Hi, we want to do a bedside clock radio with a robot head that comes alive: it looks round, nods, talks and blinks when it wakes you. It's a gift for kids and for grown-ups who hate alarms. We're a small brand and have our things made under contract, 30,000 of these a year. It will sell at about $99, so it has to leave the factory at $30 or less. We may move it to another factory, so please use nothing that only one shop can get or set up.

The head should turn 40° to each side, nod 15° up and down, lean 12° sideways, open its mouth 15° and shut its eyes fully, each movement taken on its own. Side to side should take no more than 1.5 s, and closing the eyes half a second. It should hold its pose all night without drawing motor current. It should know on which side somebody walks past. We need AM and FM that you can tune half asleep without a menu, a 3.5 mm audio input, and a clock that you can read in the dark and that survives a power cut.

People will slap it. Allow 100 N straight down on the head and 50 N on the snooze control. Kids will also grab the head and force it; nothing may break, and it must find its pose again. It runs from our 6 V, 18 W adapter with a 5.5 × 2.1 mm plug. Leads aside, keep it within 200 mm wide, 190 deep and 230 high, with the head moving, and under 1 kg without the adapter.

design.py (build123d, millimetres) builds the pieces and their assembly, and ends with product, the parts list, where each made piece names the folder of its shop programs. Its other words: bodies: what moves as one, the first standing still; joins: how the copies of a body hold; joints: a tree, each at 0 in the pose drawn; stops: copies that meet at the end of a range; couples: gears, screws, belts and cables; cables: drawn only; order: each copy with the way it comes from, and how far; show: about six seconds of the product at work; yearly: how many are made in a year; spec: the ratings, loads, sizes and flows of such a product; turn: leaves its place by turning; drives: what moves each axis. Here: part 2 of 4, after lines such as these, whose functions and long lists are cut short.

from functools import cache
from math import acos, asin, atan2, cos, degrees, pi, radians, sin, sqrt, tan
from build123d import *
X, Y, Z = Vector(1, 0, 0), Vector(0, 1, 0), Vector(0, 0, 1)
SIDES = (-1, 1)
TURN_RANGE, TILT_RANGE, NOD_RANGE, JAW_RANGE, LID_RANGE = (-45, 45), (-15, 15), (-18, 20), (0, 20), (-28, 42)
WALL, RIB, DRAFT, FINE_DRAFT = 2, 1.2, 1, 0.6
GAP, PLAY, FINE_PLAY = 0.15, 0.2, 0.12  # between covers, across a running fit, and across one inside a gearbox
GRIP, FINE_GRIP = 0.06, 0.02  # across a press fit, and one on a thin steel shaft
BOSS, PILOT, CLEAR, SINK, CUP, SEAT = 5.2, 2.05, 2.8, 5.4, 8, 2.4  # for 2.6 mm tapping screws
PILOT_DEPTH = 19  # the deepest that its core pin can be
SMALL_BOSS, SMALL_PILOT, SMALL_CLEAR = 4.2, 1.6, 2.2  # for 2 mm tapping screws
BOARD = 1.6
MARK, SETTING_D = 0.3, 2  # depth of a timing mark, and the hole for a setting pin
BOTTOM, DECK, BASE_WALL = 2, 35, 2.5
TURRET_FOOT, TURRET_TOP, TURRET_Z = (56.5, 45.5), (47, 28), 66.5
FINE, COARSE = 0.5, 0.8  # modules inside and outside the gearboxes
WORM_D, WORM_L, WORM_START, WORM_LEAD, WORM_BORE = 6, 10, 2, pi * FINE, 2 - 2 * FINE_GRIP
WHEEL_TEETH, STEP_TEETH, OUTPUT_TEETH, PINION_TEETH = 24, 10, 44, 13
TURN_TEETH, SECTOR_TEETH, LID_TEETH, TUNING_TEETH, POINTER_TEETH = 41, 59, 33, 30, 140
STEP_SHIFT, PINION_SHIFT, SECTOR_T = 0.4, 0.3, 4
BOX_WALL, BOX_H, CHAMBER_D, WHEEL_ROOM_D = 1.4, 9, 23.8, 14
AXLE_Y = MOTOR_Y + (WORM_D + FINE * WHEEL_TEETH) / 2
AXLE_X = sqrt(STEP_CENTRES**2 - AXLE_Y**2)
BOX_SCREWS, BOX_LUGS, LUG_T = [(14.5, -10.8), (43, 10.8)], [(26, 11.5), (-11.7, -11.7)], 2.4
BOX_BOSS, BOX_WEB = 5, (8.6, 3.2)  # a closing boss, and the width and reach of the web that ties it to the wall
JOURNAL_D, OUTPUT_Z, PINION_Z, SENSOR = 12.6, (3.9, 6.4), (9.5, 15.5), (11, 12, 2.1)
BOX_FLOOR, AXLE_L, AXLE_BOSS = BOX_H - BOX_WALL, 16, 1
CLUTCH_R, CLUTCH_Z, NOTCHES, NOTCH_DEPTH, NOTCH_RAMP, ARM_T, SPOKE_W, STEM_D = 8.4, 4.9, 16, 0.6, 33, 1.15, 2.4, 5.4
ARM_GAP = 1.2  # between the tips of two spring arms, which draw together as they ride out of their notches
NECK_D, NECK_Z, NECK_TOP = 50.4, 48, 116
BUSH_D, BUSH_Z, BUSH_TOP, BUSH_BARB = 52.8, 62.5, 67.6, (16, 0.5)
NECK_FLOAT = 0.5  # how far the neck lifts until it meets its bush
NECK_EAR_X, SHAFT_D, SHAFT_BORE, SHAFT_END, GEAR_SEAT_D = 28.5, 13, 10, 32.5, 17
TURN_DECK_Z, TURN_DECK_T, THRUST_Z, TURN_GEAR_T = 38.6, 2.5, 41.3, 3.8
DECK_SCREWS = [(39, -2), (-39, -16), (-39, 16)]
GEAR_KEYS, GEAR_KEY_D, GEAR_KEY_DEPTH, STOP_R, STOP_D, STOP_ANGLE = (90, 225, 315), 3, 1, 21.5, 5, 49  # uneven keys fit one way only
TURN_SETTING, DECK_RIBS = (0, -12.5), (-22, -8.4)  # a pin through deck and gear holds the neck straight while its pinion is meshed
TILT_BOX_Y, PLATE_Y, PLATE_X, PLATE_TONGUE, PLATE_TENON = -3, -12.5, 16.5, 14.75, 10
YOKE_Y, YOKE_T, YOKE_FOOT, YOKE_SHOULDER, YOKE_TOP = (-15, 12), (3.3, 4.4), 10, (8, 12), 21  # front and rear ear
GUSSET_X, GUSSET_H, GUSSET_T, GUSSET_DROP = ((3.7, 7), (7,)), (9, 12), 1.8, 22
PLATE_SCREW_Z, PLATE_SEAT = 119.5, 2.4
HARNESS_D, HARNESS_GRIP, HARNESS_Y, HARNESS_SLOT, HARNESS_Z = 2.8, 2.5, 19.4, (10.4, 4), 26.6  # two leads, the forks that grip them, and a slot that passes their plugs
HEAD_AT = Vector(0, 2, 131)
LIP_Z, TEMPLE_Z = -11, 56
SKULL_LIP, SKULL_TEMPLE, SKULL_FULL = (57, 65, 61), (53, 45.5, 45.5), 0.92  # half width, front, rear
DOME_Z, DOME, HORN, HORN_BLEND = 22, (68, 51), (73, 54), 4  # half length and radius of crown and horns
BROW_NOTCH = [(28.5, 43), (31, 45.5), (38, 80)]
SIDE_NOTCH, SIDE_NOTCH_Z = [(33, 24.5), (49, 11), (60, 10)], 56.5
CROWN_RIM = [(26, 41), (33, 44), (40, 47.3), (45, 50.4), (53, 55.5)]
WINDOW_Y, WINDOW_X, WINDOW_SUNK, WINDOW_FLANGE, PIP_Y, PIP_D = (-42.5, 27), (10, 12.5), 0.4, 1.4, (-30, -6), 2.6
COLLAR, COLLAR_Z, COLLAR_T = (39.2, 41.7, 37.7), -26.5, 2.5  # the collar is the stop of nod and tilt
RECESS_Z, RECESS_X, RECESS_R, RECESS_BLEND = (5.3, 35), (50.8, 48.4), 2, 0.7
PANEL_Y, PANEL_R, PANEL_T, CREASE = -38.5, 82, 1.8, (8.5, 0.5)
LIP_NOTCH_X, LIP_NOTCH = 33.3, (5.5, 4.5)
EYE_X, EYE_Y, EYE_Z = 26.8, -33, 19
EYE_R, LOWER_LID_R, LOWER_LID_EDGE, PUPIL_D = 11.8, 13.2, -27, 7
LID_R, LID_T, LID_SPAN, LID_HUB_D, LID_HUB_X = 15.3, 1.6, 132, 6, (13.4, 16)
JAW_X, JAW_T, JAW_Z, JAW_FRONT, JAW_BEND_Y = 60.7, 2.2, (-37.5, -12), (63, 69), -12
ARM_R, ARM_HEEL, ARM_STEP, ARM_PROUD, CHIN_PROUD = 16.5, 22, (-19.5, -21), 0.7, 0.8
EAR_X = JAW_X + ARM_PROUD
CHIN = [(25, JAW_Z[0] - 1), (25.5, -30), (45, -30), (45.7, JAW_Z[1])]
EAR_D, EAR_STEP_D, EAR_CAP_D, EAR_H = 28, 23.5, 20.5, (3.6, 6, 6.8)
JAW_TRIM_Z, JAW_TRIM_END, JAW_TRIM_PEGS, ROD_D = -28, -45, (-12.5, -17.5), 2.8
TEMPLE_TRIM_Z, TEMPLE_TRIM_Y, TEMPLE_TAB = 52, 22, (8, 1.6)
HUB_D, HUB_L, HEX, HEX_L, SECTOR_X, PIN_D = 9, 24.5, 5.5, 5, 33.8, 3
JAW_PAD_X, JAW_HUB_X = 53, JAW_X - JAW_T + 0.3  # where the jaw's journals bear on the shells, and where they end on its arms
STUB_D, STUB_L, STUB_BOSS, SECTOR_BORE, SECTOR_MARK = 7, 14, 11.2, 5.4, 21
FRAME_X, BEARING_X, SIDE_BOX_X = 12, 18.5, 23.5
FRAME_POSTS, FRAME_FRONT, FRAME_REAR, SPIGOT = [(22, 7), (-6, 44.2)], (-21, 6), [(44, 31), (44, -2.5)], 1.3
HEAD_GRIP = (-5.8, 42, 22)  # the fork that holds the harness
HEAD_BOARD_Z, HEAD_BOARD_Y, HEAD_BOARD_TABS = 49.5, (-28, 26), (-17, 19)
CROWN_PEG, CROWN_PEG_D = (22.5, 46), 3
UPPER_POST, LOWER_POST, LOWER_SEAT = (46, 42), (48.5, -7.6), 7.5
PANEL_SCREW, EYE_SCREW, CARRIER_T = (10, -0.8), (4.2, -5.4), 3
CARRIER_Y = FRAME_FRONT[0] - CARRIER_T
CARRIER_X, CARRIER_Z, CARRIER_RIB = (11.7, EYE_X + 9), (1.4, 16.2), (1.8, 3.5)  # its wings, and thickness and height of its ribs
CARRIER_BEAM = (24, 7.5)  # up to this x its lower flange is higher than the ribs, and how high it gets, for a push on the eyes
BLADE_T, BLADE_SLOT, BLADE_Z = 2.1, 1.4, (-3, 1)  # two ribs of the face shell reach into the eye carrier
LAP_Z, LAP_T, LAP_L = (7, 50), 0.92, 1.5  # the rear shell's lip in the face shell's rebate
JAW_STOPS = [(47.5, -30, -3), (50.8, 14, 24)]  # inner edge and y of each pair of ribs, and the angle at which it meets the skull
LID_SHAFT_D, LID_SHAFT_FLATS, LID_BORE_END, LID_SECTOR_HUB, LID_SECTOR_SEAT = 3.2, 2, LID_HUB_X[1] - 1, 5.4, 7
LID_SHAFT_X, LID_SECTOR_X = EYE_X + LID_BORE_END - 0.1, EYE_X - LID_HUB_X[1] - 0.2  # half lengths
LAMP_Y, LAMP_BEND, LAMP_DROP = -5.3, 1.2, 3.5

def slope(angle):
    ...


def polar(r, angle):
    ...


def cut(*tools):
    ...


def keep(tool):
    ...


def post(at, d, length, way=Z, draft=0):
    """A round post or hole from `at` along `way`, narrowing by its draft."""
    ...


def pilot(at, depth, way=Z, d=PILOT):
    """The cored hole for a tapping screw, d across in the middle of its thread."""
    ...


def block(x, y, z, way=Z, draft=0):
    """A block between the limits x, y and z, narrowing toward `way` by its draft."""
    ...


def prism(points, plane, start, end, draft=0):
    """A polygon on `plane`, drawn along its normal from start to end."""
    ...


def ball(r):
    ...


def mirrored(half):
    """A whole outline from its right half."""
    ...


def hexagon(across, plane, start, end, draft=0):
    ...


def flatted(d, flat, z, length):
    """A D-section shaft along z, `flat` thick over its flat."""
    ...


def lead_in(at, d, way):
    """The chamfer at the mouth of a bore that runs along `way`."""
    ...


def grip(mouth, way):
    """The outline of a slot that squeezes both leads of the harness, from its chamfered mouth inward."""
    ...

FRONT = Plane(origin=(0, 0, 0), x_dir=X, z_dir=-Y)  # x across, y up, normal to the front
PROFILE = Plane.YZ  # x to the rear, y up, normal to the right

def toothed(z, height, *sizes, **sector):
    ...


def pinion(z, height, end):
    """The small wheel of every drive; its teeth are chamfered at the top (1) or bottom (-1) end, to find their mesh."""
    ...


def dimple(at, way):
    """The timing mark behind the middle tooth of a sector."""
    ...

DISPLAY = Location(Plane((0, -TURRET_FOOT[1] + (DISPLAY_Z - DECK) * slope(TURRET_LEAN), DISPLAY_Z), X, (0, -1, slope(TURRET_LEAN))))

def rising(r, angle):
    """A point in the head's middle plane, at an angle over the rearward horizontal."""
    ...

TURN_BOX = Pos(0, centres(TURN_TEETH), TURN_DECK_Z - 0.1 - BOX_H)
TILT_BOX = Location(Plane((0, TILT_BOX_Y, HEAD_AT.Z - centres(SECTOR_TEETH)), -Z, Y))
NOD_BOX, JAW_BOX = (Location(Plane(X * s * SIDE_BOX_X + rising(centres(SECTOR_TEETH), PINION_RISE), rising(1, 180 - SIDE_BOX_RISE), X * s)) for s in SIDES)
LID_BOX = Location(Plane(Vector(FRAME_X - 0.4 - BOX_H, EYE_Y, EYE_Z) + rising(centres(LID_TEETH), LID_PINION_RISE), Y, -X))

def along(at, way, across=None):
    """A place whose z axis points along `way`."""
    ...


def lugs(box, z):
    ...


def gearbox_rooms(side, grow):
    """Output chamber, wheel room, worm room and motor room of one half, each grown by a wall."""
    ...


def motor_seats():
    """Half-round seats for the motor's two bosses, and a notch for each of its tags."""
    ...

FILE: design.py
def sensor_notch():
    return block((-1.3, 1.3), (-CHAMBER_D / 2 - 2, -CHAMBER_D / 2 + 1), (-3, 0))


def closing_ears():
    """The plan of the two ears for the closing screws, each spreading into the wall."""
    width, reach = BOX_WEB
    with BuildSketch() as ears:
        for x, y in BOX_SCREWS:
            wall = y - reach * y / abs(y)
            with Locations((x, y)):
                Circle(BOX_BOSS / 2)
            make_face(Wire.make_polygon([(x - BOX_BOSS / 2, y), (x + BOX_BOSS / 2, y), (x + width / 2, wall), (x - width / 2, wall)]).edges())
    return ears.sketch


def make_gearbox_case():
    with BuildPart() as case:
        add(gearbox_rooms(-1, BOX_WALL))
        extrude(closing_ears(), amount=WALL, dir=-Z)
        for x, y in BOX_SCREWS:
            add([post((x, y, 0), BOX_BOSS - 0.1, BOX_H, -Z, DRAFT), block((x - 1.5, x + 1.5), (y, y - BOX_WEB[1] * y / abs(y)), (-BOX_H, 0), -Z, DRAFT)])
        with BuildSketch():
            (x0, y0), (x1, y1) = BOX_LUGS
            with Locations((x0, y0 - 2)):
                SlotCenterToCenter(4, BOSS + 0.2, rotation=90)
            with Locations((x1 + 2, y1 + 2)):
                SlotCenterToCenter(4 * sqrt(2), BOSS + 0.2, rotation=45)
        extrude(amount=-LUG_T)
        cut(*gearbox_rooms(-1, 0))
        cut(*motor_seats(), sensor_notch())
        add(post((AXLE_X, AXLE_Y, -BOX_FLOOR), 4.8, BOX_FLOOR - 2 - GAP, Z, DRAFT))
        # a fence that grips the position sensor
        with BuildSketch(Plane.XY.offset(-BOX_FLOOR)):
            Rectangle(SENSOR[0] + 2 * RIB, SENSOR[1] + 2 * RIB)
            Rectangle(SENSOR[0] - GRIP, SENSOR[1] - GRIP, mode=Mode.SUBTRACT)
        extrude(amount=1.5)
        holes = [((0, 0), 3 + FINE_PLAY), *((p, CLEAR) for p in BOX_LUGS)]
        cut(*(post((*p, 0), d, BOX_H, -Z) for p, d in holes), post((AXLE_X, AXLE_Y, -AXLE_L / 2), 2.01, AXLE_L / 2, Z, -FINE_DRAFT))
        cut(*(pilot((*p, 0), BOX_H - 1.5, -Z, SMALL_PILOT) for p in BOX_SCREWS))
        cut(lead_in((AXLE_X, AXLE_Y, -2 - GAP), 2.1, -Z), lead_in((0, 0, -BOX_FLOOR), 3 + FINE_PLAY, -Z))
    return case.part


def make_gearbox_cover():
    with BuildPart() as cover:
        add(gearbox_rooms(1, BOX_WALL))
        extrude(closing_ears(), amount=WALL, dir=Z)
        cut(*gearbox_rooms(1, 0))
        cut(*motor_seats())
        add(post((AXLE_X, AXLE_Y, BOX_FLOOR), 4.2, AXLE_BOSS, -Z, DRAFT))
        holes = [((0, 0), JOURNAL_D + FINE_PLAY), *((p, SMALL_CLEAR) for p in BOX_SCREWS)]
        cut(*(post((*p, 0), d, BOX_H) for p, d in holes), post((AXLE_X, AXLE_Y, 0), 2.05, AXLE_L / 2 + 0.05))
        cut(lead_in((0, 0, BOX_FLOOR), JOURNAL_D + FINE_PLAY, Z), lead_in((AXLE_X, AXLE_Y, BOX_FLOOR - AXLE_BOSS), 2.05, Z))
        # the sensor is at its middle when the pinion's notch points at this arrow
        cut(prism([(0, JOURNAL_D / 2 + 1), *mirrored([(1.5, JOURNAL_D / 2 + 4)])], Plane.XY, BOX_H - MARK, BOX_H))
    return cover.part


@cache
def make_worm():
    """One right-handed start, in the motor's frame; a groove crosses +x at z = 0."""
    tip, root = WORM_D / 2 + FINE, WORM_D / 2 - 1.25 * FINE
    half = lambda r: WORM_LEAD / 4 + 0.02 + (r - WORM_D / 2) * slope(20)
    section = Face(Wire.make_polygon([(r, 0, s * half(r)) for r, s in ((root, -1), (tip + 0.2, -1), (tip + 0.2, 1), (root, 1))]))
    groove = Solid.sweep(section, Wire([Edge.make_helix(WORM_LEAD, WORM_LEAD, WORM_D / 2)]), is_frenet=True)
    with BuildPart() as worm:
        add(Rot(0, 0, 45) * post((0, 0, WORM_START), 2 * tip, WORM_L))
        for k in range(int((WORM_START + WORM_L) / WORM_LEAD) + 1):
            cut(Pos(0, 0, k * WORM_LEAD) * groove)
        cut(post((0, 0, WORM_START), WORM_BORE, WORM_L))
    return worm.part


def make_worm_wheel():
    with BuildPart() as wheel:
        add(toothed(-2, 3.6, FINE, WHEEL_TEETH))
        add(toothed(1.6, BOX_FLOOR - AXLE_BOSS - GAP - 1.6, FINE, STEP_TEETH, STEP_SHIFT))
        cut(post((0, 0, -2), 2 + FINE_PLAY, BOX_H + 2))
    return wheel.part


SENSOR_SHAFT = (4, 3.5)


def notch(k, short=0):
    """The corners of the clutch's k-th notch, or of the nose that stands `short` of its bottom."""
    angle, tip, deep = 360 * (k + 0.5) / NOTCHES, CLUTCH_R + NOTCH_DEPTH - short, NOTCH_DEPTH + 0.25
    foot, side = polar(tip - deep, angle), polar(deep / slope(NOTCH_RAMP), angle + 90)
    return [foot - side, polar(tip, angle), foot + side]


def make_output_gear():
    """A cup with a notched wall, free on the output shaft; its sleeve stands over the sensor."""
    (face, back), top, foot = OUTPUT_Z, BOX_FLOOR - 2 * GAP, -BOX_FLOOR + SENSOR[2] + GAP
    with BuildPart() as wheel:
        add(toothed(face, back - face, FINE, OUTPUT_TEETH, -STEP_SHIFT))
        add([post((0, 0, back), 2 * (CLUTCH_R + NOTCH_DEPTH + 1), top - back), post((0, 0, face), STEM_D + 2.8, face - foot, -Z, DRAFT)])
        cut(post((0, 0, CLUTCH_Z), 2 * CLUTCH_R, top), *(prism(notch(k), Plane.XY, CLUTCH_Z, top) for k in range(NOTCHES)))
        cut(post((0, 0, CLUTCH_Z), STEM_D + FINE_PLAY, CLUTCH_Z - foot, -Z, DRAFT), lead_in((0, 0, CLUTCH_Z), STEM_D + FINE_PLAY, -Z))
    return wheel.part


def make_output_shaft():
    """Pinion and sensor shaft in one. Four spring arms, two each way round, click out of the gear's notches at about 60 mN m."""
    face, top, shoulder, rim = CLUTCH_Z + 0.1, BOX_FLOOR - GAP, -BOX_FLOOR + SENSOR[2] + 2 * GAP, CLUTCH_R - 0.1
    with BuildPart() as shaft:
        with BuildSketch(Plane.XY.offset(face)):
            Circle(rim)
        extrude(amount=top - face, taper=FINE_DRAFT)
        cut(post((0, 0, face), 2 * (rim - ARM_T), top - face, Z, -FINE_DRAFT))
        add(block((-SPOKE_W / 2, SPOKE_W / 2), (ARM_T / 2 - rim, rim - ARM_T / 2), (face, top), Z, FINE_DRAFT))
        add([prism(notch(k, 0.05), Plane.XY, face, top) for k in (-1, 0, NOTCHES // 2 - 1, NOTCHES // 2)])
        cut(block((-rim - 1, rim + 1), (-ARM_GAP / 2, ARM_GAP / 2), (face, top), -Z, FINE_DRAFT))
        add(post((0, 0, face), JOURNAL_D + 0.1, PINION_Z[0] - face, Z, DRAFT))
        add(pinion(PINION_Z[0], PINION_Z[1] - PINION_Z[0], 1))
        cut(block((0, JOURNAL_D), (-0.3, 0.3), (PINION_Z[1] - MARK, PINION_Z[1])))  # the timing notch
        add(post((0, 0, face), STEM_D, face - shoulder, -Z, DRAFT))
        add([flatted(*SENSOR_SHAFT, -BOX_FLOOR + GAP, SENSOR[2] + GAP), post((0, 0, -BOX_H + GAP), 3, BOX_WALL)])
        cut(post((0, 0, PINION_Z[1]), 6.4, PINION_Z[1] - face - 1.6, -Z, DRAFT), post((0, 0, face + 2), 2.6, face + 1 - shoulder, -Z, DRAFT))
    return shaft.part


# ---------------------------------------------------------------- neck


def neck_diameter(z):
    return NECK_D - 2 * (z - NECK_Z) * slope(FINE_DRAFT)


def neck_room(grow=0):
    return post((0, 0, NECK_Z), NECK_D - 2 * (WALL - grow), NECK_TOP - WALL + grow - NECK_Z, Z, FINE_DRAFT)


def yoke_bores():
    """The way out and the pin of each side core: the tilt pins' bores, then the sunk hole for the tilt plate's screw."""
    bores = [(Y * s, post((0, y - s, HEAD_AT.Z), PIN_D + FINE_PLAY, 60, Y * s)) for s, y in zip(SIDES, YOKE_Y)]
    return bores + [(-Y, post((0, YOKE_Y[0] + 1, PLATE_SCREW_Z), CLEAR, 5, -Y) + post((0, YOKE_Y[0] - PLATE_SEAT, PLATE_SCREW_Z), SINK - 0.2, 60, -Y))]


def harness_slot():
    """Both edges are chamfered, so that the leads slide."""
    with BuildPart() as slot:
        for z, grow in ((-WALL - 0.1, 1), (-WALL + 0.4, 0), (-0.4, 0), (0.1, 1)):
            with BuildSketch(Plane.XY.offset(NECK_TOP + z)):
                with Locations((0, HARNESS_Y)):
                    RectangleRounded(HARNESS_SLOT[0] + grow, HARNESS_SLOT[1] + grow, 1.2 + grow / 2)
        loft(ruled=True)
    return slot.part


def make_neck_tube():
    roof = NECK_TOP - WALL
    with BuildPart() as neck:
        with BuildSketch(Plane.XY.offset(NECK_Z)):
            Circle(NECK_D / 2)
        extrude(amount=NECK_TOP - NECK_Z, taper=FINE_DRAFT)
        fillet(neck.edges().sort_by(Axis.Z)[-1], 2)
        # bosses for the turn shaft; their tops keep the neck under its bush
        for s in SIDES:
            add([post((s * NECK_EAR_X, 0, NECK_Z), BOSS + 0.3, BUSH_Z - NECK_FLOAT - NECK_Z, Z, FINE_DRAFT), block((s * (NECK_D / 2 - 1), s * NECK_EAR_X), (-1, 1), (NECK_Z, BUSH_Z - NECK_FLOAT), Z, FINE_DRAFT)])
            cut(pilot((s * NECK_EAR_X, 0, NECK_Z), BUSH_Z - NECK_FLOAT - NECK_Z - 1.5))
        cut(neck_room())
        # the two ears of the gimbal's yoke
        for s, y, t, places, height in zip(SIDES, YOKE_Y, YOKE_T, GUSSET_X, GUSSET_H):
            with BuildSketch(FRONT.offset(-y)) as outline:
                Polygon(*((x, NECK_TOP + z) for x, z in [(0, YOKE_TOP), *mirrored([YOKE_SHOULDER, (YOKE_FOOT, 0)])]), align=None)
                fillet(outline.vertices().sort_by(Axis.Y)[-1], 4)
            ear = extrude(amount=t, dir=Y * s, mode=Mode.PRIVATE)
            add(ear & block((-20, 20), (y, y + s * t), (NECK_TOP, NECK_TOP + YOKE_TOP), Z, FINE_DRAFT))
            # gussets over the roof and webs under it lead a slap from each ear into the tube's wall
            for x in [side * x for x in places for side in SIDES]:
                wall, span = s * sqrt((neck_diameter(roof) / 2 - 1) ** 2 - x**2), (x - GUSSET_T / 2, x + GUSSET_T / 2)
                gusset = [(y + s, roof), (wall - s, roof), (wall - s * 1.1, NECK_TOP + 1), (y + s * (t - 0.2), NECK_TOP + height), (y + s, NECK_TOP + height)]
                web = [(y + s * 0.7, roof + 1), (wall, roof + 1), (wall, roof - GUSSET_DROP), (y + s * 0.8, roof - 4)]
                add(prism(gusset, PROFILE, -20, 20) & block(span, (-30, 30), (NECK_TOP - 1.5, HEAD_AT.Z), Z, FINE_DRAFT))
                add(prism(web, PROFILE, -20, 20) & block(span, (-30, 30), (roof - GUSSET_DROP, roof + 1), -Z, FINE_DRAFT))
        cut(*(bore for _, bore in yoke_bores()))
        # rails for the tilt plate, and openings for gearbox, sector and harness
        add([block((s * 15.2, s * 20), (PLATE_Y + 0.1, PLATE_Y + 1.7), (roof - 10, roof + 0.5), -Z, FINE_DRAFT) for s in SIDES])
        cut(prism(mirrored([(PLATE_TONGUE + 0.05, YOKE_Y[0]), (PLATE_TONGUE + 0.05, 6.5), (17.5, 6.5), (17.5, YOKE_Y[1])]), Plane.XY, roof, NECK_TOP))
        cut(harness_slot())
    return neck.part


def make_neck_bush():
    with BuildPart() as bush:
        with BuildSketch(Plane.XY.offset(BUSH_Z)):
            Circle(NECK_EAR_X + 1)
            Rectangle(2 * NECK_D, NECK_D - 4, mode=Mode.INTERSECT)
        extrude(amount=TURRET_Z - BASE_WALL - BUSH_Z)
        add([post((0, 0, BUSH_Z), BUSH_D - 0.05, TURRET_Z - BUSH_Z), post((0, 0, TURRET_Z), BUSH_D - 0.05, BUSH_TOP - TURRET_Z, Z, 5)])
        # two barbs snap over the turret's roof; once the neck is in, they can't give
        width, barb = BUSH_BARB
        add(post((0, 0, TURRET_Z + 0.1), BUSH_D + 2 * barb, BUSH_TOP - TURRET_Z - 0.1, Z, 30) & block((-width / 2, width / 2), (-BUSH_D, BUSH_D), (BUSH_Z, BUSH_TOP)))
        cut(post((0, 0, BUSH_Z), neck_diameter(BUSH_Z) + 0.35, BUSH_TOP - BUSH_Z, Z, FINE_DRAFT))
    return bush.part


def make_tilt_plate():
    """Carries the tilt gearbox. Its tenon stands in the turn shaft, and its head is screwed to the front ear of the yoke."""
    roof, shoulder = NECK_TOP - WALL - 0.05, NECK_TOP + 0.8
    outline = mirrored([(PLATE_TENON / 2, NECK_Z - WALL), (PLATE_TENON / 2, NECK_Z), (PLATE_X, NECK_Z), (PLATE_X, roof), (PLATE_TONGUE, roof), (PLATE_TONGUE, shoulder - 0.5), (PLATE_TONGUE - 0.5, shoulder),
                        (5, shoulder), (2.5, PLATE_SCREW_Z + 3.2)])
    with BuildPart() as plate:
        add(prism(outline, FRONT, -PLATE_Y, WALL - PLATE_Y))
        for p in lugs(TILT_BOX, -LUG_T):
            add(post(p, BOSS - 0.2, p.Y - PLATE_Y, -Y, -FINE_DRAFT))
            cut(pilot(p, p.Y - PLATE_Y + 0.6, -Y))
        add(post((0, YOKE_Y[0], PLATE_SCREW_Z), BOSS + 0.1, 7, Y, FINE_DRAFT))
        cut(pilot((0, YOKE_Y[0], PLATE_SCREW_Z), 7, Y))
        add(block((-0.6, 0.6), (PLATE_Y - WALL - 3, PLATE_Y - WALL), (NECK_Z + 1, roof - 1), -Y, DRAFT))
    return plate.part


def gear_keys(grow=0):
    """The round keys in the turn gear's bore, where they sit in the turn shaft."""
    r = GEAR_SEAT_D / 2 + GEAR_KEY_D / 2 - GEAR_KEY_DEPTH
    return [post(polar(r, angle) + Z * THRUST_Z, GEAR_KEY_D + grow, TURN_GEAR_T + 0.4) for angle in GEAR_KEYS]


def make_turn_shaft():
    flange, collar = NECK_Z - WALL, THRUST_Z + TURN_GEAR_T + 0.4
    with BuildPart() as shaft:
        with BuildSketch(Plane.XY.offset(flange)):
            Circle(NECK_D / 2)
            SlotCenterToCenter(2 * NECK_EAR_X, BOSS + 1)
            with Locations(*[(s * NECK_EAR_X, 0) for s in SIDES]):
                Circle(CLEAR / 2, mode=Mode.SUBTRACT)
            with Locations((0, PLATE_Y - WALL / 2)):
                Rectangle(PLATE_TENON + 0.1, WALL + 0.1, mode=Mode.SUBTRACT)
        extrude(amount=WALL)
        add([post((0, 0, collar), GEAR_SEAT_D + 4, flange - collar), post((0, 0, THRUST_Z), GEAR_SEAT_D, collar - THRUST_Z)])
        cut(*gear_keys(0.08))
        add(post((0, 0, THRUST_Z), SHAFT_D, THRUST_Z - SHAFT_END, -Z, FINE_DRAFT))
        add(post((0, -STOP_R, flange), STOP_D, 3, -Z))
        # a rim centres the neck tube; the funnel eases the harness into the bore
        add(post((0, 0, NECK_Z), NECK_D - 2 * WALL - 0.35, 1.5) - post((0, 0, NECK_Z), NECK_D - 2 * WALL - 2.8, 1.5) - block((-NECK_D, NECK_D), (-NECK_D, PLATE_Y + 0.5), (0, NECK_TOP)))
        cut(post((0, 0, collar), SHAFT_BORE + 0.2, collar - SHAFT_END, -Z, FINE_DRAFT), post((0, 0, NECK_Z), SHAFT_BORE + 7, 3.5, -Z, 45))
    return shaft.part


def make_turn_gear():
    z = THRUST_Z + 0.2
    with BuildPart() as wheel:
        add(Rot(0, 0, 90) * toothed(z, TURN_GEAR_T, COARSE, TURN_TEETH, -PINION_SHIFT))
        cut(post((0, 0, z), GEAR_SEAT_D + 0.1, TURN_GEAR_T), post((*TURN_SETTING, z), SETTING_D, TURN_GEAR_T))
        add([key & block((-20, 20), (-20, 20), (z, z + TURN_GEAR_T)) for key in gear_keys()])
    return wheel.part


LCD = (75, 22, 3.6)


def make_turn_deck():
    top = TURN_DECK_Z + TURN_DECK_T
    with BuildPart() as deck:
        with BuildSketch(Plane.XY.offset(TURN_DECK_Z)):
            with Locations((0, 5.5)):
                RectangleRounded(88, 64, 6)
            with Locations(*[(s * 32, -30) for s in SIDES]):
                Rectangle(6, 10)
            with Locations(*DECK_SCREWS):
                Circle(CLEAR / 2, mode=Mode.SUBTRACT)
            with Locations(tuple(TURN_BOX.position)[:2]):
                Circle(JOURNAL_D / 2 + 0.3, mode=Mode.SUBTRACT)
        extrude(amount=TURN_DECK_T)
        # bearing and thrust face for the turn shaft, and the two stops
        add([post((0, 0, top), GEAR_SEAT_D + 7, THRUST_Z - top), post((0, 0, top), SHAFT_D + 3, top - SHAFT_END - 0.5, -Z, FINE_DRAFT)])
        cut(post((0, 0, THRUST_Z), SHAFT_D + PLAY, THRUST_Z - SHAFT_END, -Z, FINE_DRAFT), lead_in((0, 0, THRUST_Z), SHAFT_D + PLAY, -Z))
        swing = STOP_ANGLE + 2 * degrees(asin(STOP_D / 2 / STOP_R))
        add([post(polar(STOP_R, -90 + s * swing) + Z * top, STOP_D, 4, Z, FINE_DRAFT) for s in SIDES])
        for p in lugs(TURN_BOX, 0):
            add(post(p, BOSS - 0.2, top - p.Z, Z, -FINE_DRAFT))
            cut(pilot(p, top - p.Z - 1.2))
        # two deep ribs carry a slap on the head
        add([block((-42, 42), (y - 0.9, y + 0.9), (TURN_DECK_Z - 8, TURN_DECK_Z), -Z, DRAFT) for y in DECK_RIBS])
        cut(post((*TURN_SETTING, TURN_DECK_Z), SETTING_D, THRUST_Z - TURN_DECK_Z))
        # a fork on the front rib grips the harness
        mouth = HARNESS_Z - HARNESS_D - 0.8
        add(block((-4, 4), (DECK_RIBS[0] - 1.3, DECK_RIBS[0] + 1.3), (mouth, TURN_DECK_Z), -Z, FINE_DRAFT))
        cut(prism(grip(mouth, 1), FRONT, -DECK_RIBS[0] - 2, -DECK_RIBS[0] + 2))
        # two fingers hold the display against its window
        for s in SIDES:
            finger = block((s * 32 - 1, s * 32 + 1), (-34.9, -26.5), (top, top + 10), Z, DRAFT)
            add(finger - DISPLAY * block((-50, 50), (-20, 20), (-BASE_WALL - LCD[2], 5)))
    return deck.part


def cross_bores():
    """The bores of the two tilt pins, then the well and hole for the nod sector's screw."""
    pins = [post((0, y, 0), PIN_D - 2 * FINE_GRIP, PIN_L, Y * s) for s, y in zip(SIDES, PIN_Y)]
    pins.append(post((0, PIN_Y[0], 0), PIN_D - 0.6, 5.5, Y, DRAFT))
    return pins, [post((BEARING_X, 0, 0), SINK + 0.4, BEARING_X - CROSS_SEAT, -X, FINE_DRAFT), post((0, 0, 0), CLEAR, 20, -X)]


NOD_HUB_X = -SECTOR_X - SECTOR_T + HUB_L - 0.3
CROSS_SEAT, PIN_Y, PIN_L = -9.5, (-10, 4.4), 10
TILT_SECTOR_Y = TILT_BOX_Y + PINION_Z[0] + 1 - HEAD_AT.Y


def make_gimbal_cross():
    ends = [y - HEAD_AT.Y + gap for y, gap in zip(YOKE_Y, (GAP, -GAP))]
    with BuildPart() as cross:
        add(post((GAP - FRAME_X, 0, 0), HUB_D + 2, 2 * (FRAME_X - GAP), X))
        add(post((NOD_HUB_X, 0, 0), HUB_D, BEARING_X - NOD_HUB_X, X))
        add(hexagon(HEX, Plane(origin=(0, 0, 0), x_dir=Z, z_dir=X), NOD_HUB_X, NOD_HUB_X - HEX_L + 0.2, FINE_DRAFT))
        add([post((0, 0, 0), 7, abs(y), Y * s, FINE_DRAFT) for s, y in zip(SIDES, ends)])
        sector = Location(Plane((0, TILT_SECTOR_Y, 0), -Z, Y))
        add(sector * toothed(0, SECTOR_T, COARSE, SECTOR_TEETH, -PINION_SHIFT, count=9, hub=6))
        add(prism(mirrored([(3.1, 0), (5.2, -5.8)]), FRONT, 0, -TILT_SECTOR_Y - 0.5, -FINE_DRAFT))
        cut(*cross_bores()[0], *cross_bores()[1], dimple((0, TILT_SECTOR_Y + SECTOR_T, -SECTOR_MARK), -Y))
    return cross.part


def sector_blank(shoulder, end, socket_angle=0):
    """Teeth from z = 0.3, a hub up to its shoulder, and a journal that ends in a hexagon socket."""
    face = 0.3 + SECTOR_T
    with BuildPart() as sector:
        add(toothed(0.3, SECTOR_T, COARSE, SECTOR_TEETH, -PINION_SHIFT, count=9, hub=HUB_D + 1))
        cut(prism([(8, -2.2), (19, -6), (20, 0), (19, 6), (8, 2.2)], Plane.XY, face, 2.3, DRAFT))
        cut(dimple((SECTOR_MARK, 0, face), -Z), dimple((SECTOR_MARK, 0, 0.3), Z))
        add([post((0, 0, shoulder), HUB_D + 1, shoulder - 0.3, -Z, -FINE_DRAFT), post((0, 0, shoulder), HUB_D + 0.04, end - shoulder, Z, FINE_DRAFT)])
        chamfer(sector.edges().sort_by(Axis.Z)[-1], 0.3)
        cut(Rot(0, 0, socket_angle) * hexagon(HEX + 0.06, Plane.XY, end, end - HEX_L, FINE_DRAFT), pilot((0, 0, end - HEX_L), 9, -Z))
    return sector.part


def make_sector():
    """Keyed to the cross, it stands still while the nod gearbox walks round it. Its bore is the jaw pivot's inner bearing."""
    with BuildPart() as sector:
        add(sector_blank(HUB_L - HEX_L, HUB_L))
        cut(post((0, 0, 0), SECTOR_BORE, HUB_L - HEX_L - 8.5, Z, DRAFT), lead_in((0, 0, 0.3), SECTOR_BORE, Z))
    return sector.part


def make_jaw_sector():
    """Runs on both sides of its teeth: the stub in the right frame, the journal in the shells. The middle tooth meshes at half gape."""
    start = SECTOR_X - 0.3
    with BuildPart() as sector:
        add(sector_blank(JAW_PAD_X - start, JAW_HUB_X - start, sum(JAW_RANGE) / 2))
        add(post((0, 0, 0.3), STUB_D, STUB_L, -Z, FINE_DRAFT))
        chamfer(sector.edges().sort_by(Axis.Z)[0], 0.5)
        cut(post((0, 0, 0.3 - STUB_L), STUB_D - 3.2, STUB_L + JAW_HUB_X - start - HEX_L - 8.8, Z, FINE_DRAFT))
    return sector.part


def make_jaw_pivot():
    """The jaw's journal on the side without a drive; z = 0 is its outer end. Its tail stands in the nod sector, which backs it while the ear is screwed on."""
    flange, shoulder = JAW_PAD_X - JAW_HUB_X, SECTOR_X + SECTOR_T + 0.2 - JAW_HUB_X
    with BuildPart() as pivot:
        add([post((0, 0, flange), HUB_D + 0.04, -flange, Z, FINE_DRAFT), post((0, 0, flange), HUB_D + 2, 1.5, -Z)])
        add([post((0, 0, shoulder), SECTOR_BORE + 2.2, flange - shoulder, Z, -FINE_DRAFT), post((0, 0, shoulder), SECTOR_BORE - PLAY, 8, -Z, DRAFT)])
        chamfer([pivot.edges().sort_by(Axis.Z)[end] for end in (0, -1)], 0.3)
        cut(hexagon(HEX + 0.06, Plane.XY, 0, -HEX_L, FINE_DRAFT), pilot((0, 0, -HEX_L), 9, -Z))
        cut(post((0, 0, shoulder - 8), 2.4, -shoulder - HEX_L - 2.5, Z, FINE_DRAFT))
    return pivot.part


# ---------------------------------------------------------------- head


def oval(sizes, z, fullness):
    """Half width, front and rear depth at height z. Both halves lean away from the seam, for their draft."""
    a, edges = sizes[0], []
    for b in (-sizes[1], sizes[2]):
        edges += [Edge.make_bezier((s * a, 0, z), (s * (a - abs(b) * slope(1.5)), b, z), (0, b, z), weights=[1, fullness, 1]) for s in SIDES]
    return Wire(edges)


def skull_sizes(z, inset=0):
    f = (z - LIP_Z) / (TEMPLE_Z - LIP_Z)
    return [low + f * (high - low) - inset * lean for low, high, lean in zip(SKULL_LIP, SKULL_TEMPLE, (1, 1.04, 1.03))]


@cache
def skull(inset):
    """The tapering wall of the head, run on past its lip and crown."""
    return Solid.make_loft([oval(skull_sizes(z, inset), z, SKULL_FULL) for z in (LIP_Z - 3, 78)], ruled=True)


def collar(inset):
    return Solid.extrude(Face(oval([size - inset for size in COLLAR], COLLAR_Z - 2, 0.73)), Z * (LIP_Z + 6 - COLLAR_Z))


@cache
def spheroid(sizes, inset=0):
    a, r = (size - inset for size in sizes)
    arc = Edge.make_ellipse(a, r, Plane((0, 0, DOME_Z), X, Y), start_angle=0, end_angle=180)
    return Solid.revolve(Face(Wire([arc, Edge.make_line(arc @ 1, arc @ 0)])), 360, Axis((0, 0, DOME_Z), X))


def below(z):
    """All under a level that rises from the seam to front and rear, for draft."""
    return prism([(0, z), *mirrored([(90, z + 90 * slope(FINE_DRAFT)), (90, z - 40)])], PROFILE, -90, 90)


def above(z):
    return block((-90, 90), (-90, 90), (z, 100))


def half_space(side):
    return block((-90, 90), (0, side * 90), (-60, 100))


@cache
def head_room(inset):
    """The inside of the shells, and of the collar below them."""
    room = skull(inset) - below(LIP_Z + inset) - (above(30) - spheroid(DOME, inset - WALL - GAP))
    return room + collar(inset + COLLAR_T - WALL)


def brow_notch(side):
    return prism(mirrored(BROW_NOTCH), FRONT, -side * 50, 0, DRAFT)


def side_notches():
    """Between the horns of each side; the sill falls away from the horns, for draft."""
    outline = SIDE_NOTCH + [(x, -y) for x, y in SIDE_NOTCH[::-1]]
    sill = prism([(-30, SIDE_NOTCH_Z + 0.5), (0, SIDE_NOTCH_Z), (30, SIDE_NOTCH_Z + 0.5), (30, 80), (-30, 80)], PROFILE, -70, 70)
    return [prism([(s * x, y) for x, y in outline], Plane.XY, SIDE_NOTCH_Z - 1, 79) & sill for s in SIDES]


def seam_holes():
    """Bores for the jaw's journals, and slots for the temple trims."""
    slots = [block((s * 48, s * 56), (-TEMPLE_TAB[0] / 2 - 0.05, TEMPLE_TAB[0] / 2 + 0.05), (TEMPLE_TRIM_Z - TEMPLE_TAB[1] / 2 - 0.05, TEMPLE_TRIM_Z + TEMPLE_TAB[1] / 2 + 0.05)) for s in SIDES]
    return slots + [post((s * 52, 0, 0), HUB_D + PLAY, 8, X * s) for s in SIDES]


def seam_lap(play=0, inward=0):
    """The lips along the seam of skull and collar; with play, and open inward, the rebates that take them."""
    strips = [[(skull_sizes(z, WALL)[0], z) for z in (LAP_Z[0] - play, LAP_Z[1] + play)], [(COLLAR[0] - COLLAR_T, z) for z in (COLLAR_Z + 2 - play, LIP_Z + play)]]
    outlines = [[(x + 0.02 - inward, z) for x, z in strip] + [(x + 0.02 + LAP_T + play, z) for x, z in strip[::-1]] for strip in strips]
    return [prism([(s * x, z) for x, z in outline], FRONT, 0, LAP_L + 2 * play) for outline in outlines for s in SIDES]


def seam_rebates():
    return seam_lap(0.08, 1)


def half_shell(side):
    """What the face shell and the rear shell have in common."""
    with BuildPart() as shell:
        add(skull(0) - below(LIP_Z))
        cut(above(40) - spheroid(HORN), half_space(-side))
        fillet([e for e in shell.edges() if e.bounding_box().min.Z > 40 and abs((e @ 0.5).Y) > 1], HORN_BLEND)
        add(collar(0) - below(COLLAR_Z) - above(LIP_Z + 1.2))
        cut(head_room(WALL))
        # thrust pads for the jaw
        add([block((s * JAW_PAD_X, s * 60), (0, side * 25), (-6, 6), Y * -side, FINE_DRAFT) & skull(1) for s in SIDES])
        keep(half_space(side))
        cut(brow_notch(side))
        cut(*side_notches())
        cut(*seam_holes())
    return shell.part


def panel_face(back=0):
    """All that lies behind the eye panel's curved face, or `back` behind it."""
    return Solid.make_cylinder(PANEL_R - back, 80, Plane((0, PANEL_Y + PANEL_R, -20), Y, Z))


def recess(grow):
    with BuildPart() as tunnel:
        with BuildSketch(FRONT.offset(15)) as mouth:
            Polygon(*mirrored([(RECESS_X[0] + grow, RECESS_Z[0] - grow), (RECESS_X[1] + grow, RECESS_Z[1] + grow)]), align=None)
            fillet(mouth.vertices(), RECESS_R + grow)
        extrude(amount=60, dir=-Y, taper=-FINE_DRAFT)
        cut(panel_face())
    return tunnel.part

def inward(x, z, y, d, side):
    """A post from the wall of a shell to y, where it is d across."""
    return post((x, y, z), d, 65 - abs(y), Y * side, -FINE_DRAFT) & skull(1)


PANEL_SEAT, PANEL_TAB = PANEL_Y + 0.2, 2.6


@cache
def make_face_shell():
    with BuildPart() as face:
        add(half_shell(-1))
        add(recess(WALL) & skull(1))
        cut(recess(0))
        fillet([e for e in face.edges(Select.NEW) if skull(0).shell().distance_to(e @ 0.5) < 0.01], RECESS_BLEND)
        w, h = LIP_NOTCH
        cut(*(block((s * LIP_NOTCH_X - w / 2, s * LIP_NOTCH_X + w / 2), (-62, -45), (LIP_Z - 1, LIP_Z + h), Y, DRAFT) - skull(0.9) for s in SIDES))
        # posts for the rear shell's screws and for the eye panel
        for s in SIDES:
            for (x, z), y, d, hole, depth in ((UPPER_POST, 0, BOSS - 0.4, PILOT, PILOT_DEPTH), (LOWER_POST, 0, BOSS - 0.6, PILOT, PILOT_DEPTH), (PANEL_SCREW, PANEL_SEAT, SMALL_BOSS - 0.2, SMALL_PILOT, 14)):
                add(inward(s * x, z, y, d, -1))
                cut(pilot((s * x, y, z), depth, -Y, hole))
        cut(*seam_rebates())
        # a rib under each eye; its tongue locates the face on the eye carrier
        low, high = BLADE_Z
        tip, shoulder = FRAME_FRONT[0] + 1.5, CARRIER_Y - 0.2
        profile = [(-65, LIP_Z + 1.5), (-31, LIP_Z + 1.5), (shoulder, low - 1.5), (shoulder, low), (tip - 1, low + 0.05), (tip, low + 0.6), (tip, high - 0.6), (tip - 1, high - 0.05),
                   (PANEL_Y + 3, high + 0.1), (PANEL_Y + 2, RECESS_Z[0] - 1), (-65, RECESS_Z[0] - 1)]
        for s in SIDES:
            blade = block((s * EYE_X - BLADE_T / 2, s * EYE_X + BLADE_T / 2), (-65, tip), (-20, 20), Y, FINE_DRAFT)
            add(blade & prism(profile, PROFILE, -40, 40) & skull(1))
    return face.part


REAR_SEATS = [(UPPER_POST, 0, SEAT), *(((FRAME_X + WALL / 2, z), y, SEAT) for y, z in FRAME_REAR), (LOWER_POST, 0, LOWER_SEAT)]
REAR_SCREWS = [(s * x, y, z, seat) for s in SIDES for (x, z), y, seat in REAR_SEATS]


def rear_wells():
    wells = [post((x, y + seat, z), SINK - 0.2, 62 - y, Y, -FINE_DRAFT) for x, y, z, seat in REAR_SCREWS]
    return wells + [block((s * LOWER_POST[0] - 2, s * LOWER_POST[0] + 2), (LOWER_SEAT, 62), (LIP_Z - 2, LOWER_POST[1]), Y, -FINE_DRAFT) for s in SIDES]


@cache
def make_rear_shell():
    with BuildPart() as rear:
        add(half_shell(1))
        add(seam_lap())
        # sunk seats for eight screws: four into the frames and two into the face, each with a socket for its boss, and two under the jaw's journals
        for x, y, z, seat in REAR_SCREWS:
            if seat > SEAT:
                add([inward(x, z, seat - SEAT, CUP - 0.2, 1) - below(LIP_Z + 0.5), post((x, 0, z), BOSS - 0.4, seat, Y, -FINE_DRAFT)])
            else:
                mouth, d = (x, y - SPIGOT, z), BOSS + 0.1 if y else BOSS - 0.3
                add(inward(x, z, y - SPIGOT, CUP, 1))
                cut(post(mouth, d, SPIGOT, Y), lead_in(mouth, d, Y))
        cut(*rear_wells())
        cut(*(post((x, y, z), CLEAR, seat, Y) for x, y, z, seat in REAR_SCREWS))
    return rear.part


def window_plan(grow):
    outline = mirrored([(WINDOW_X[0] + grow, WINDOW_Y[0] - grow), (WINDOW_X[1] + grow, WINDOW_Y[1] + grow)])
    return prism(outline, Plane.XY, 36, 80, FINE_DRAFT)


@cache
def make_crown():
    with BuildPart() as crown:
        add(spheroid(DOME) & prism(mirrored([*CROWN_RIM, (CROWN_RIM[-1][0], 80)]), FRONT, -60, 60))
        keep(skull(WALL + GAP))
        cut(spheroid(DOME, WALL))
        cut(window_plan(0.3))
        # four forks ride on the frames' pegs, and the shells' horns hold the crown down on them
        x, (y, z) = FRAME_X + WALL + 0.5, CROWN_PEG
        for s in SIDES:
            for t in SIDES:
                fork = block((s * x, s * (x + 1.3)), (t * y - 3.4, t * y + 3.4), (z - 1.5, 72), Z, -FINE_DRAFT) & spheroid(DOME, 1)
                add(fork - post((-20, t * y, z), CROWN_PEG_D + 0.1, 40, X) - block((-20, 20), (t * y - CROWN_PEG_D / 2 - 0.1, t * y + CROWN_PEG_D / 2 + 0.1), (z - 2, z)))
    return crown.part


def make_crown_window():
    with BuildPart() as window:
        add(spheroid(DOME, WINDOW_SUNK) & window_plan(0.2))
        add(spheroid(DOME, WALL) & window_plan(1.6))  # the flange
        cut(spheroid(DOME, WALL + WINDOW_FLANGE))
        keep(above(CROWN_RIM[0][1] + 1))
        for y in PIP_Y:  # two shallow pips on its middle line
            out = rising(1, degrees(acos(y / (DOME[1] - WINDOW_SUNK))))
            cut(post(Z * DOME_Z + out * (DOME[1] - WINDOW_SUNK + 0.1), PIP_D + 0.4, 0.4, -out, 60))
    return window.part


def eye_holes():
    holes = []
    for s in SIDES:
        at = (s * EYE_X, -15, EYE_Z)
        holes.append(post(at, 2 * LOWER_LID_R + 0.6, 30, -Y, -FINE_DRAFT) + (post(at, 2 * LID_R + 2, 30, -Y, -FINE_DRAFT) & above(EYE_Z - LID_HUB_D / 2 - 0.5)))
    return holes


def make_eye_panel():
    x, z = PANEL_SCREW
    with BuildPart() as panel:
        add(panel_face() & block((-55, 55), (-45, -15), (RECESS_Z[0] - 2.3, RECESS_Z[1] + 2.6), Y, FINE_DRAFT))
        cut(panel_face(PANEL_T))
        keep(skull(WALL + 0.2))
        # two facets meet in a crease between the eyes
        half, proud = CREASE
        add(prism([(0, PANEL_Y - proud), *mirrored([(half, PANEL_Y + proud), (half, PANEL_Y + 1)])], Plane.XY, RECESS_Z[0] + 0.1, RECESS_Z[1] - 0.1))
        cut(*eye_holes())
        # two tabs for the screws
        with BuildSketch(FRONT.offset(-PANEL_SEAT)):
            with Locations(*[(s * x, z + 1.5) for s in SIDES]):
                SlotCenterToCenter(3, SMALL_BOSS + 1, rotation=90)
            with Locations(*[(s * x, z) for s in SIDES]):
                Circle(SMALL_CLEAR / 2, mode=Mode.SUBTRACT)
        tabs = extrude(amount=-PANEL_TAB, mode=Mode.PRIVATE)
        add(tabs - (above(RECESS_Z[0] - WALL - 0.8) - panel_face()))
    return panel.part


EYE_BACK = 4.5


def eye_room(grow=0):
    r = EYE_R - WALL + grow
    return (ball(r) & half_space(-1)) + post((0, 0, 0), 2 * r, EYE_BACK + 1, Y, -DRAFT)


def eye_bores():
    return [post((s * (EYE_R - WALL - 0.5), 0, 0), LID_SHAFT_D + GAP, 5, X * s) for s in SIDES]


def make_eyeball():
    """The ball with its fixed lower lid, about its centre."""
    back = CARRIER_Y - EYE_Y
    with BuildPart() as eye:
        add(ball(EYE_R))
        add(ball(LOWER_LID_R) & prism([(0, 0), polar(20, 180 - LOWER_LID_EDGE), (-20, -20), (20, -20), (20, -0.5)], PROFILE, -20, 20))
        cut(block((-20, 20), (EYE_BACK, 20), (-20, 20)), eye_room())
        cut(post((0, 0, 0), PUPIL_D + 0.05, EYE_R + 1, -Y), *eye_bores())
        for s in SIDES:  # bosses for the carrier's screws
            at = (s * EYE_SCREW[0], back, EYE_SCREW[1])
            add(post(at, SMALL_BOSS - 0.4, back + EYE_R, -Y, -FINE_DRAFT) & (ball(EYE_R - 1) + half_space(1)))
            cut(pilot(at, 12, -Y, SMALL_PILOT))
    return eye.part


def make_pupil():
    with BuildPart() as pupil:
        add(ball(EYE_R + 0.2) & post((0, LAMP_Y - 1, 0), PUPIL_D + 0.08, EYE_R, -Y, DRAFT))
        add(post((0, LAMP_Y - 1, 0), PUPIL_D + 1.2, 2.55, -Y, DRAFT))  # a flange seats inside the ball
        cut(post((0, LAMP_Y - 1, 0), 3.15, 4.3, -Y, DRAFT))
    return pupil.part


def lid_wedge():
    return prism([(0, 0), polar(30, 90 - LID_SPAN / 2), (30, 30), (-30, 30), polar(30, 90 + LID_SPAN / 2)], PROFILE, -20, 20)


def two_flats(start, end, grip=0):
    """The lid shaft's section, along x; it keys the lids and their sector to one another."""
    with BuildPart() as bar:
        with BuildSketch(PROFILE.offset(start)):
            Circle((LID_SHAFT_D - grip) / 2)
            Rectangle(LID_SHAFT_FLATS - grip, 2 * LID_SHAFT_D, mode=Mode.INTERSECT)
        extrude(amount=end - start)
    return bar.part


def keyed_mouth(x, way):
    """The lead-in of a bore for the lid shaft."""
    return lead_in((x, 0, 0), LID_SHAFT_D, X * way) & block((x, x + way * 0.4), (-LID_SHAFT_FLATS / 2 - 0.3, LID_SHAFT_FLATS / 2 + 0.3), (-4, 4), X * way, 45)


def make_upper_lid():
    """The left one; turned half round, it is the right one."""
    with BuildPart() as lid:
        add(ball(LID_R) & lid_wedge())
        cut(ball(LID_R - LID_T))
        for s in SIDES:
            add(post((s * LID_HUB_X[0], 0, 0), LID_HUB_D, LID_HUB_X[1] - LID_HUB_X[0], X * s))
        fillet(lid.edges().sort_by(Axis.X)[0], 0.5)
        add(post((-LID_HUB_X[1], 0, 0), 2.6, 0.2, -X, 30))  # a pip marks the pivot
        # the outer hub is blind, so that the two lids shut their shaft in
        cut(two_flats(-LID_BORE_END, LID_HUB_X[1], FINE_GRIP))
        cut(keyed_mouth(LID_HUB_X[1], -1))
    return lid.part


def make_lid_shaft():
    with BuildPart() as shaft:
        add(two_flats(-LID_SHAFT_X, LID_SHAFT_X))
    return shaft.part


def make_lid_sector():
    """Its hub sheathes the shaft between the two lids, and grips it under the teeth; the middle tooth points to +y."""
    face, seat = along((-LID_SECTOR_X, 0, 0), X, Y), LID_SECTOR_SEAT - LID_SECTOR_X
    with BuildPart() as sector:
        add(face * toothed(0, 3, COARSE, LID_TEETH, -PINION_SHIFT, count=9, hub=LID_SECTOR_HUB))
        add(post((LID_SECTOR_X, 0, 0), LID_SECTOR_HUB - 0.4, 2 * LID_SECTOR_X - 3, -X, -FINE_DRAFT))
        cut(two_flats(-LID_SECTOR_X, seat, GRIP), post((seat, 0, 0), LID_SHAFT_D + 0.1, LID_SECTOR_X - seat, X, -FINE_DRAFT))
        cut(keyed_mouth(-LID_SECTOR_X, 1), dimple((-LID_SECTOR_X, 10.5, 0), X))
    return sector.part


def make_eye_carrier():
    """A ribbed plate on the frames' front edges. Its two upper corners stop the lids when they are pushed open."""
    (inner, outer), (low, top), (t, height) = CARRIER_X, CARRIER_Z, CARRIER_RIB
    bridge, tab = FRAME_FRONT[1] + 2, BLADE_Z[0] - 2.5
    keel = [(7.5, low + 1.4), (10.5, low), (outer - 2, low)]  # the middle is raised over the yoke
    holes = [((s * EYE_X + k * EYE_SCREW[0], EYE_Z + EYE_SCREW[1]), SMALL_CLEAR) for s in SIDES for k in SIDES]
    holes += [((s * (FRAME_X + WALL / 2), FRAME_FRONT[1]), CLEAR) for s in SIDES]
    with BuildPart() as carrier:
        with BuildSketch(FRONT.offset(-CARRIER_Y)) as plan:
            Polygon(*mirrored([*keel[:2], (EYE_X - 7, low), (EYE_X - 3.5, tab), (EYE_X + 3.5, tab), (outer, low), (outer, EYE_Z + 0.2), (EYE_X + 5.5, EYE_Z + 0.2), (EYE_X + 3, top),
                               (inner, top), (inner, bridge)]), align=None)
            fillet([v for v in plan.vertices() if v.Y > low + 2 or v.Y < low - 1], 1.2)
            for at, d in holes:
                with Locations(at):
                    Circle(d / 2, mode=Mode.SUBTRACT)
            with Locations(*[(s * EYE_X, sum(BLADE_Z) / 2) for s in SIDES]):
                Rectangle(BLADE_SLOT, BLADE_Z[1] - BLADE_Z[0] + 0.1, mode=Mode.SUBTRACT)
        extrude(amount=CARRIER_T, dir=Y)
        # a flange along the lower edge, deepest between the eyes, and two crossed ribs behind each eye
        end, deep = CARRIER_BEAM
        run_out = mirrored([(end + height - deep - 1, CARRIER_Y - deep - 1), (end, CARRIER_Y - height), (outer, CARRIER_Y - height), (outer, CARRIER_Y + 1)])
        flange = keel + [(x, z + t) for x, z in keel[::-1]]
        add(prism([(-x, z) for x, z in flange[2::-1]] + flange + [(-x, z) for x, z in flange[:2:-1]], FRONT, -CARRIER_Y, deep - CARRIER_Y, FINE_DRAFT) & prism(run_out, Plane.XY, low - 1, bridge))
        for s in SIDES:
            ribs = [((s * inner, s * (outer - 2)), (bridge + 1.2, bridge + 1.2 + t)), ((s * 16, s * (16 + t)), (low + 1, top))]
            add([block(x, (CARRIER_Y - height, CARRIER_Y), z, -Y, FINE_DRAFT) for x, z in ribs])
    return carrier.part


def frame_bosses(side):
    """The mouth of each boss on a frame's edge and the way into it: one for the eye carrier, two for the rear shell."""
    x = side * (FRAME_X + WALL / 2)
    return [(Vector(x, *FRAME_FRONT), Y), *((Vector(x, *at), -Y) for at in FRAME_REAR)]


def frame_wells():
    return [post((-FRAME_X - WALL, y, z), SINK, SEAT, X) for y, z in FRAME_POSTS]


def make_frame(side, box, outline):
    """A side plate with the nod bearing, the posts of a gearbox and slots for the head board."""
    inner, way = side * FRAME_X, X * side
    with BuildPart() as frame:
        with BuildSketch(PROFILE.offset(inner)) as plan:
            make_face(Wire.make_polygon(outline).edges())
            fillet([v for v in plan.vertices() if round(v.X) != FRAME_FRONT[0]], 2.5)
            Circle(HUB_D / 2 + 2.5)
            with Locations(*[(y, HEAD_BOARD_Z + BOARD / 2) for y in HEAD_BOARD_TABS]):
                Rectangle(6.9, BOARD + 0.1, mode=Mode.SUBTRACT)
            if side < 0:
                with Locations(tuple(LID_BOX.position)[1:]):
                    Circle(JOURNAL_D / 2 + 0.6, mode=Mode.SUBTRACT)
        extrude(amount=WALL, dir=way)
        add(post((inner, 0, 0), HUB_D + 4, BEARING_X - FRAME_X, way, DRAFT))
        cut(post((inner, 0, 0), HUB_D + PLAY + GAP, BEARING_X - FRAME_X, way, FINE_DRAFT), lead_in((inner, 0, 0), HUB_D + PLAY + GAP, way))
        middle = inner + side * WALL / 2
        for at, into in frame_bosses(side):
            add(post(at, BOSS, 9, into))
            cut(pilot(at, 8, into))
        for p in lugs(box, -LUG_T):
            add(post(p, BOSS - 0.2, abs(p.X) - FRAME_X, -way, -FINE_DRAFT))
            cut(pilot(p, abs(p.X) - FRAME_X - 1.2, -way))
        add([post((middle, s * CROWN_PEG[0], CROWN_PEG[1]), CROWN_PEG_D, 4, way) for s in SIDES])
        joint = SEAT * 2 - FRAME_X - WALL  # where the posts of the two frames meet
        if side < 0:
            add([post((inner - WALL, y, z), CUP, 2 * SEAT, X, DRAFT) for y, z in FRAME_POSTS])
            cut(*frame_wells(), *(post((inner - WALL, y, z), CLEAR, 2 * SEAT, X) for y, z in FRAME_POSTS))
            x, y, z = HEAD_GRIP
            mouth = x + HARNESS_D + 0.8
            add(block((inner, mouth), (y - 3.1, y + 3.1), (z - 1.6, z + 1.6), X, FINE_DRAFT))
            cut(prism([(along_x, y + across) for across, along_x in grip(mouth, -1)], Plane.XY, z - 2, z + 2))
        else:
            # the nod bearing runs on as the bearing of the jaw sector's stub
            end = Vector(SECTOR_X - 0.3, 0, 0)
            add(post((BEARING_X, 0, 0), STUB_BOSS, end.X - BEARING_X, X, FINE_DRAFT))
            cut(post(end, STUB_D + PLAY, end.X - BEARING_X, -X, FINE_DRAFT), lead_in(end, STUB_D + PLAY, -X), post((BEARING_X, 0, 0), HUB_D + PLAY, 0.3, X))
            for p in [Vector(joint, y, z) for y, z in FRAME_POSTS] + lugs(LID_BOX, -LUG_T):
                add(post(p, BOSS - 0.2, FRAME_X - p.X, X, -FINE_DRAFT))
                cut(pilot(p, min(FRAME_X - p.X + 0.6, PILOT_DEPTH), X))
    return frame.part


FRAME_EDGE = FRAME_REAR[0][0] - SPIGOT - 0.3  # the rear bosses stand out from it, as spigots
YOKE_RELIEF = [(6.5, -5), (10, -1.5), (17, -1.5), (20.5, -5.3)]  # the lower edge clears the yoke's rear ear until the collar stops the head
FRAME_BACK = [(FRAME_FRONT[0], CARRIER_Z[1]), (FRAME_FRONT[0], 3), (-4, -5), *YOKE_RELIEF, (27, -5.3), (FRAME_EDGE, -6.5), (FRAME_EDGE, 3), (46, 7), (46, 24), (FRAME_EDGE, 27), (FRAME_EDGE, 35),
              (27, 54), (-26, 54)]


def make_left_frame():
    return make_frame(-1, NOD_BOX, [*FRAME_BACK, (-26, 34), (-24, 28), (-16, 21)])


def make_right_frame():
    return make_frame(1, JAW_BOX, [*FRAME_BACK, (-31, 40), (-31, 33), (-19, 22)])


def jaw_front(z):
    return JAW_FRONT[0] + (JAW_FRONT[1] - JAW_FRONT[0]) * (z - JAW_Z[0]) / (JAW_Z[1] - JAW_Z[0])


def jaw_body(inset, flare=0):
    """The U of the jaw as a solid; `flare` widens it upward, the draft of its inside."""
    rings = []
    for z in (JAW_Z[0] - 2, ARM_R + 2):
        a, b = JAW_X - inset + (z - JAW_Z[1]) * slope(flare), jaw_front(z) + JAW_BEND_Y - inset
        bow = Edge.make_bezier((-a, JAW_BEND_Y, z), (-a, JAW_BEND_Y - b, z), (0, JAW_BEND_Y - b, z), weights=[1, sqrt(0.5), 1])
        rings.append(Wire([bow, bow.mirror(Plane.YZ), *Wire.make_polygon([(a, JAW_BEND_Y, z), (a, 40, z), (-a, 40, z), (-a, JAW_BEND_Y, z)], close=False).edges()]))
    return Solid.make_loft(rings, ruled=True)


def jaw_holes():
    hexagons = [hexagon(HEX - GRIP, Plane(origin=(0, 0, 0), x_dir=Z, z_dir=X), s * (JAW_X - 3), s * (EAR_X + 1)) for s in SIDES]
    return hexagons + [post((s * (JAW_X - 3.5), y, JAW_TRIM_Z), 2.05, 5, X * s) for s in SIDES for y in JAW_TRIM_PEGS]


@cache
def make_jaw():
    low, high = JAW_Z
    with BuildPart() as jaw:
        with BuildSketch(PROFILE):
            with BuildLine():
                rear, front = polar(ARM_R, 8), polar(ARM_R, 170)
                Polyline(front, (ARM_STEP[0], high - 1), (-80, high - 1), (-80, low), (ARM_HEEL, low), rear)
                ThreePointArc(rear, (0, ARM_R), front)
            make_face()
        extrude(amount=JAW_X + 5, both=True)
        # each arm stands proud of the band, from its front edge down
        keep(jaw_body(-ARM_PROUD))
        cut(prism([(ARM_STEP[0], high - 1), (ARM_STEP[0], high), (-90, high), (-90, low - 1), (ARM_STEP[1], low - 1)], PROFILE, -70, 70) - jaw_body(0))
        add(jaw_body(-CHIN_PROUD) & (prism(mirrored(CHIN), FRONT, 20, 90) & above(low)))
        cut(jaw_body(JAW_T - 0.2, FINE_DRAFT))
        # ribs that meet the skull's underside just beyond both ends of the travel
        for x, y, angle in JAW_STOPS:
            top = (LIP_Z + abs(y) * slope(FINE_DRAFT) - y * sin(radians(angle))) / cos(radians(angle))
            add([block((s * x, s * JAW_X), (y - 0.8, y + 0.8), (low, top), Z, FINE_DRAFT) & jaw_body(1) for s in SIDES])
        cut(*jaw_holes())
    return jaw.part


EAR_FLOOR = 2


def make_ear_disc():
    """z = 0 lies on the jaw's arm. The hexagon passes through it and ends short in a journal, so that the screw clamps the arm."""
    with BuildPart() as ear:
        with BuildSketch(FRONT) as section:
            rim, step = (EAR_D / 2 - 0.2, EAR_H[0]), (EAR_STEP_D / 2 - 0.2, EAR_H[1])
            Polygon((0, 0), (EAR_D / 2, 0), rim, (EAR_STEP_D / 2, EAR_H[0]), step,
                    (EAR_CAP_D / 2 + 0.05, EAR_H[1]), (EAR_CAP_D / 2 + 0.05, EAR_H[1] - 0.6), (EAR_CAP_D / 2 - 1, EAR_H[1] - 0.6), (EAR_CAP_D / 2 - 1.1, EAR_FLOOR), (0, EAR_FLOOR), align=None)
            for at, radius in ((rim, 1.8), (step, 0.8)):
                fillet(section.vertices().sort_by_distance(at)[0], radius)
        revolve(axis=Axis.Z)
        with BuildSketch():  # cores out the rim
            Circle(EAR_D / 2 - 1.6)
            Circle(EAR_CAP_D / 2 + 0.3, mode=Mode.SUBTRACT)
        extrude(amount=EAR_FLOOR, mode=Mode.SUBTRACT)
        end = JAW_HUB_X - HEX_L + 0.3 - EAR_X
        add(hexagon(HEX + 0.04, Plane.XY, 0, end, FINE_DRAFT))
        chamfer(ear.edges().group_by(Axis.Z)[0], 0.3)
        cut(post((0, 0, end), CLEAR + 0.2, 12, Z, FINE_DRAFT))
    return ear.part


def make_ear_cap():
    with BuildPart() as cap:
        with BuildSketch(Plane.XY.offset(EAR_H[1] - 0.6)):
            Circle(EAR_CAP_D / 2)
        extrude(amount=EAR_H[2] - EAR_H[1] + 0.6)
        fillet(cap.edges().sort_by(Axis.Z)[-1], 0.4)
    return cap.part


def bent_rod(points, ends=(0, 1)):
    """A round rod through the points, with a ball on each of these ends."""
    path = Edge.make_spline(points)
    rod = Solid.sweep(Face(Wire([Edge.make_circle(ROD_D / 2, Plane(path @ 0, Z, path % 0))])), Wire([path]))
    return rod.fuse(*(Solid.make_sphere(ROD_D / 2, Plane(path @ t, Z, (path % t) * (2 * t - 1)), 0, 90) for t in ends))
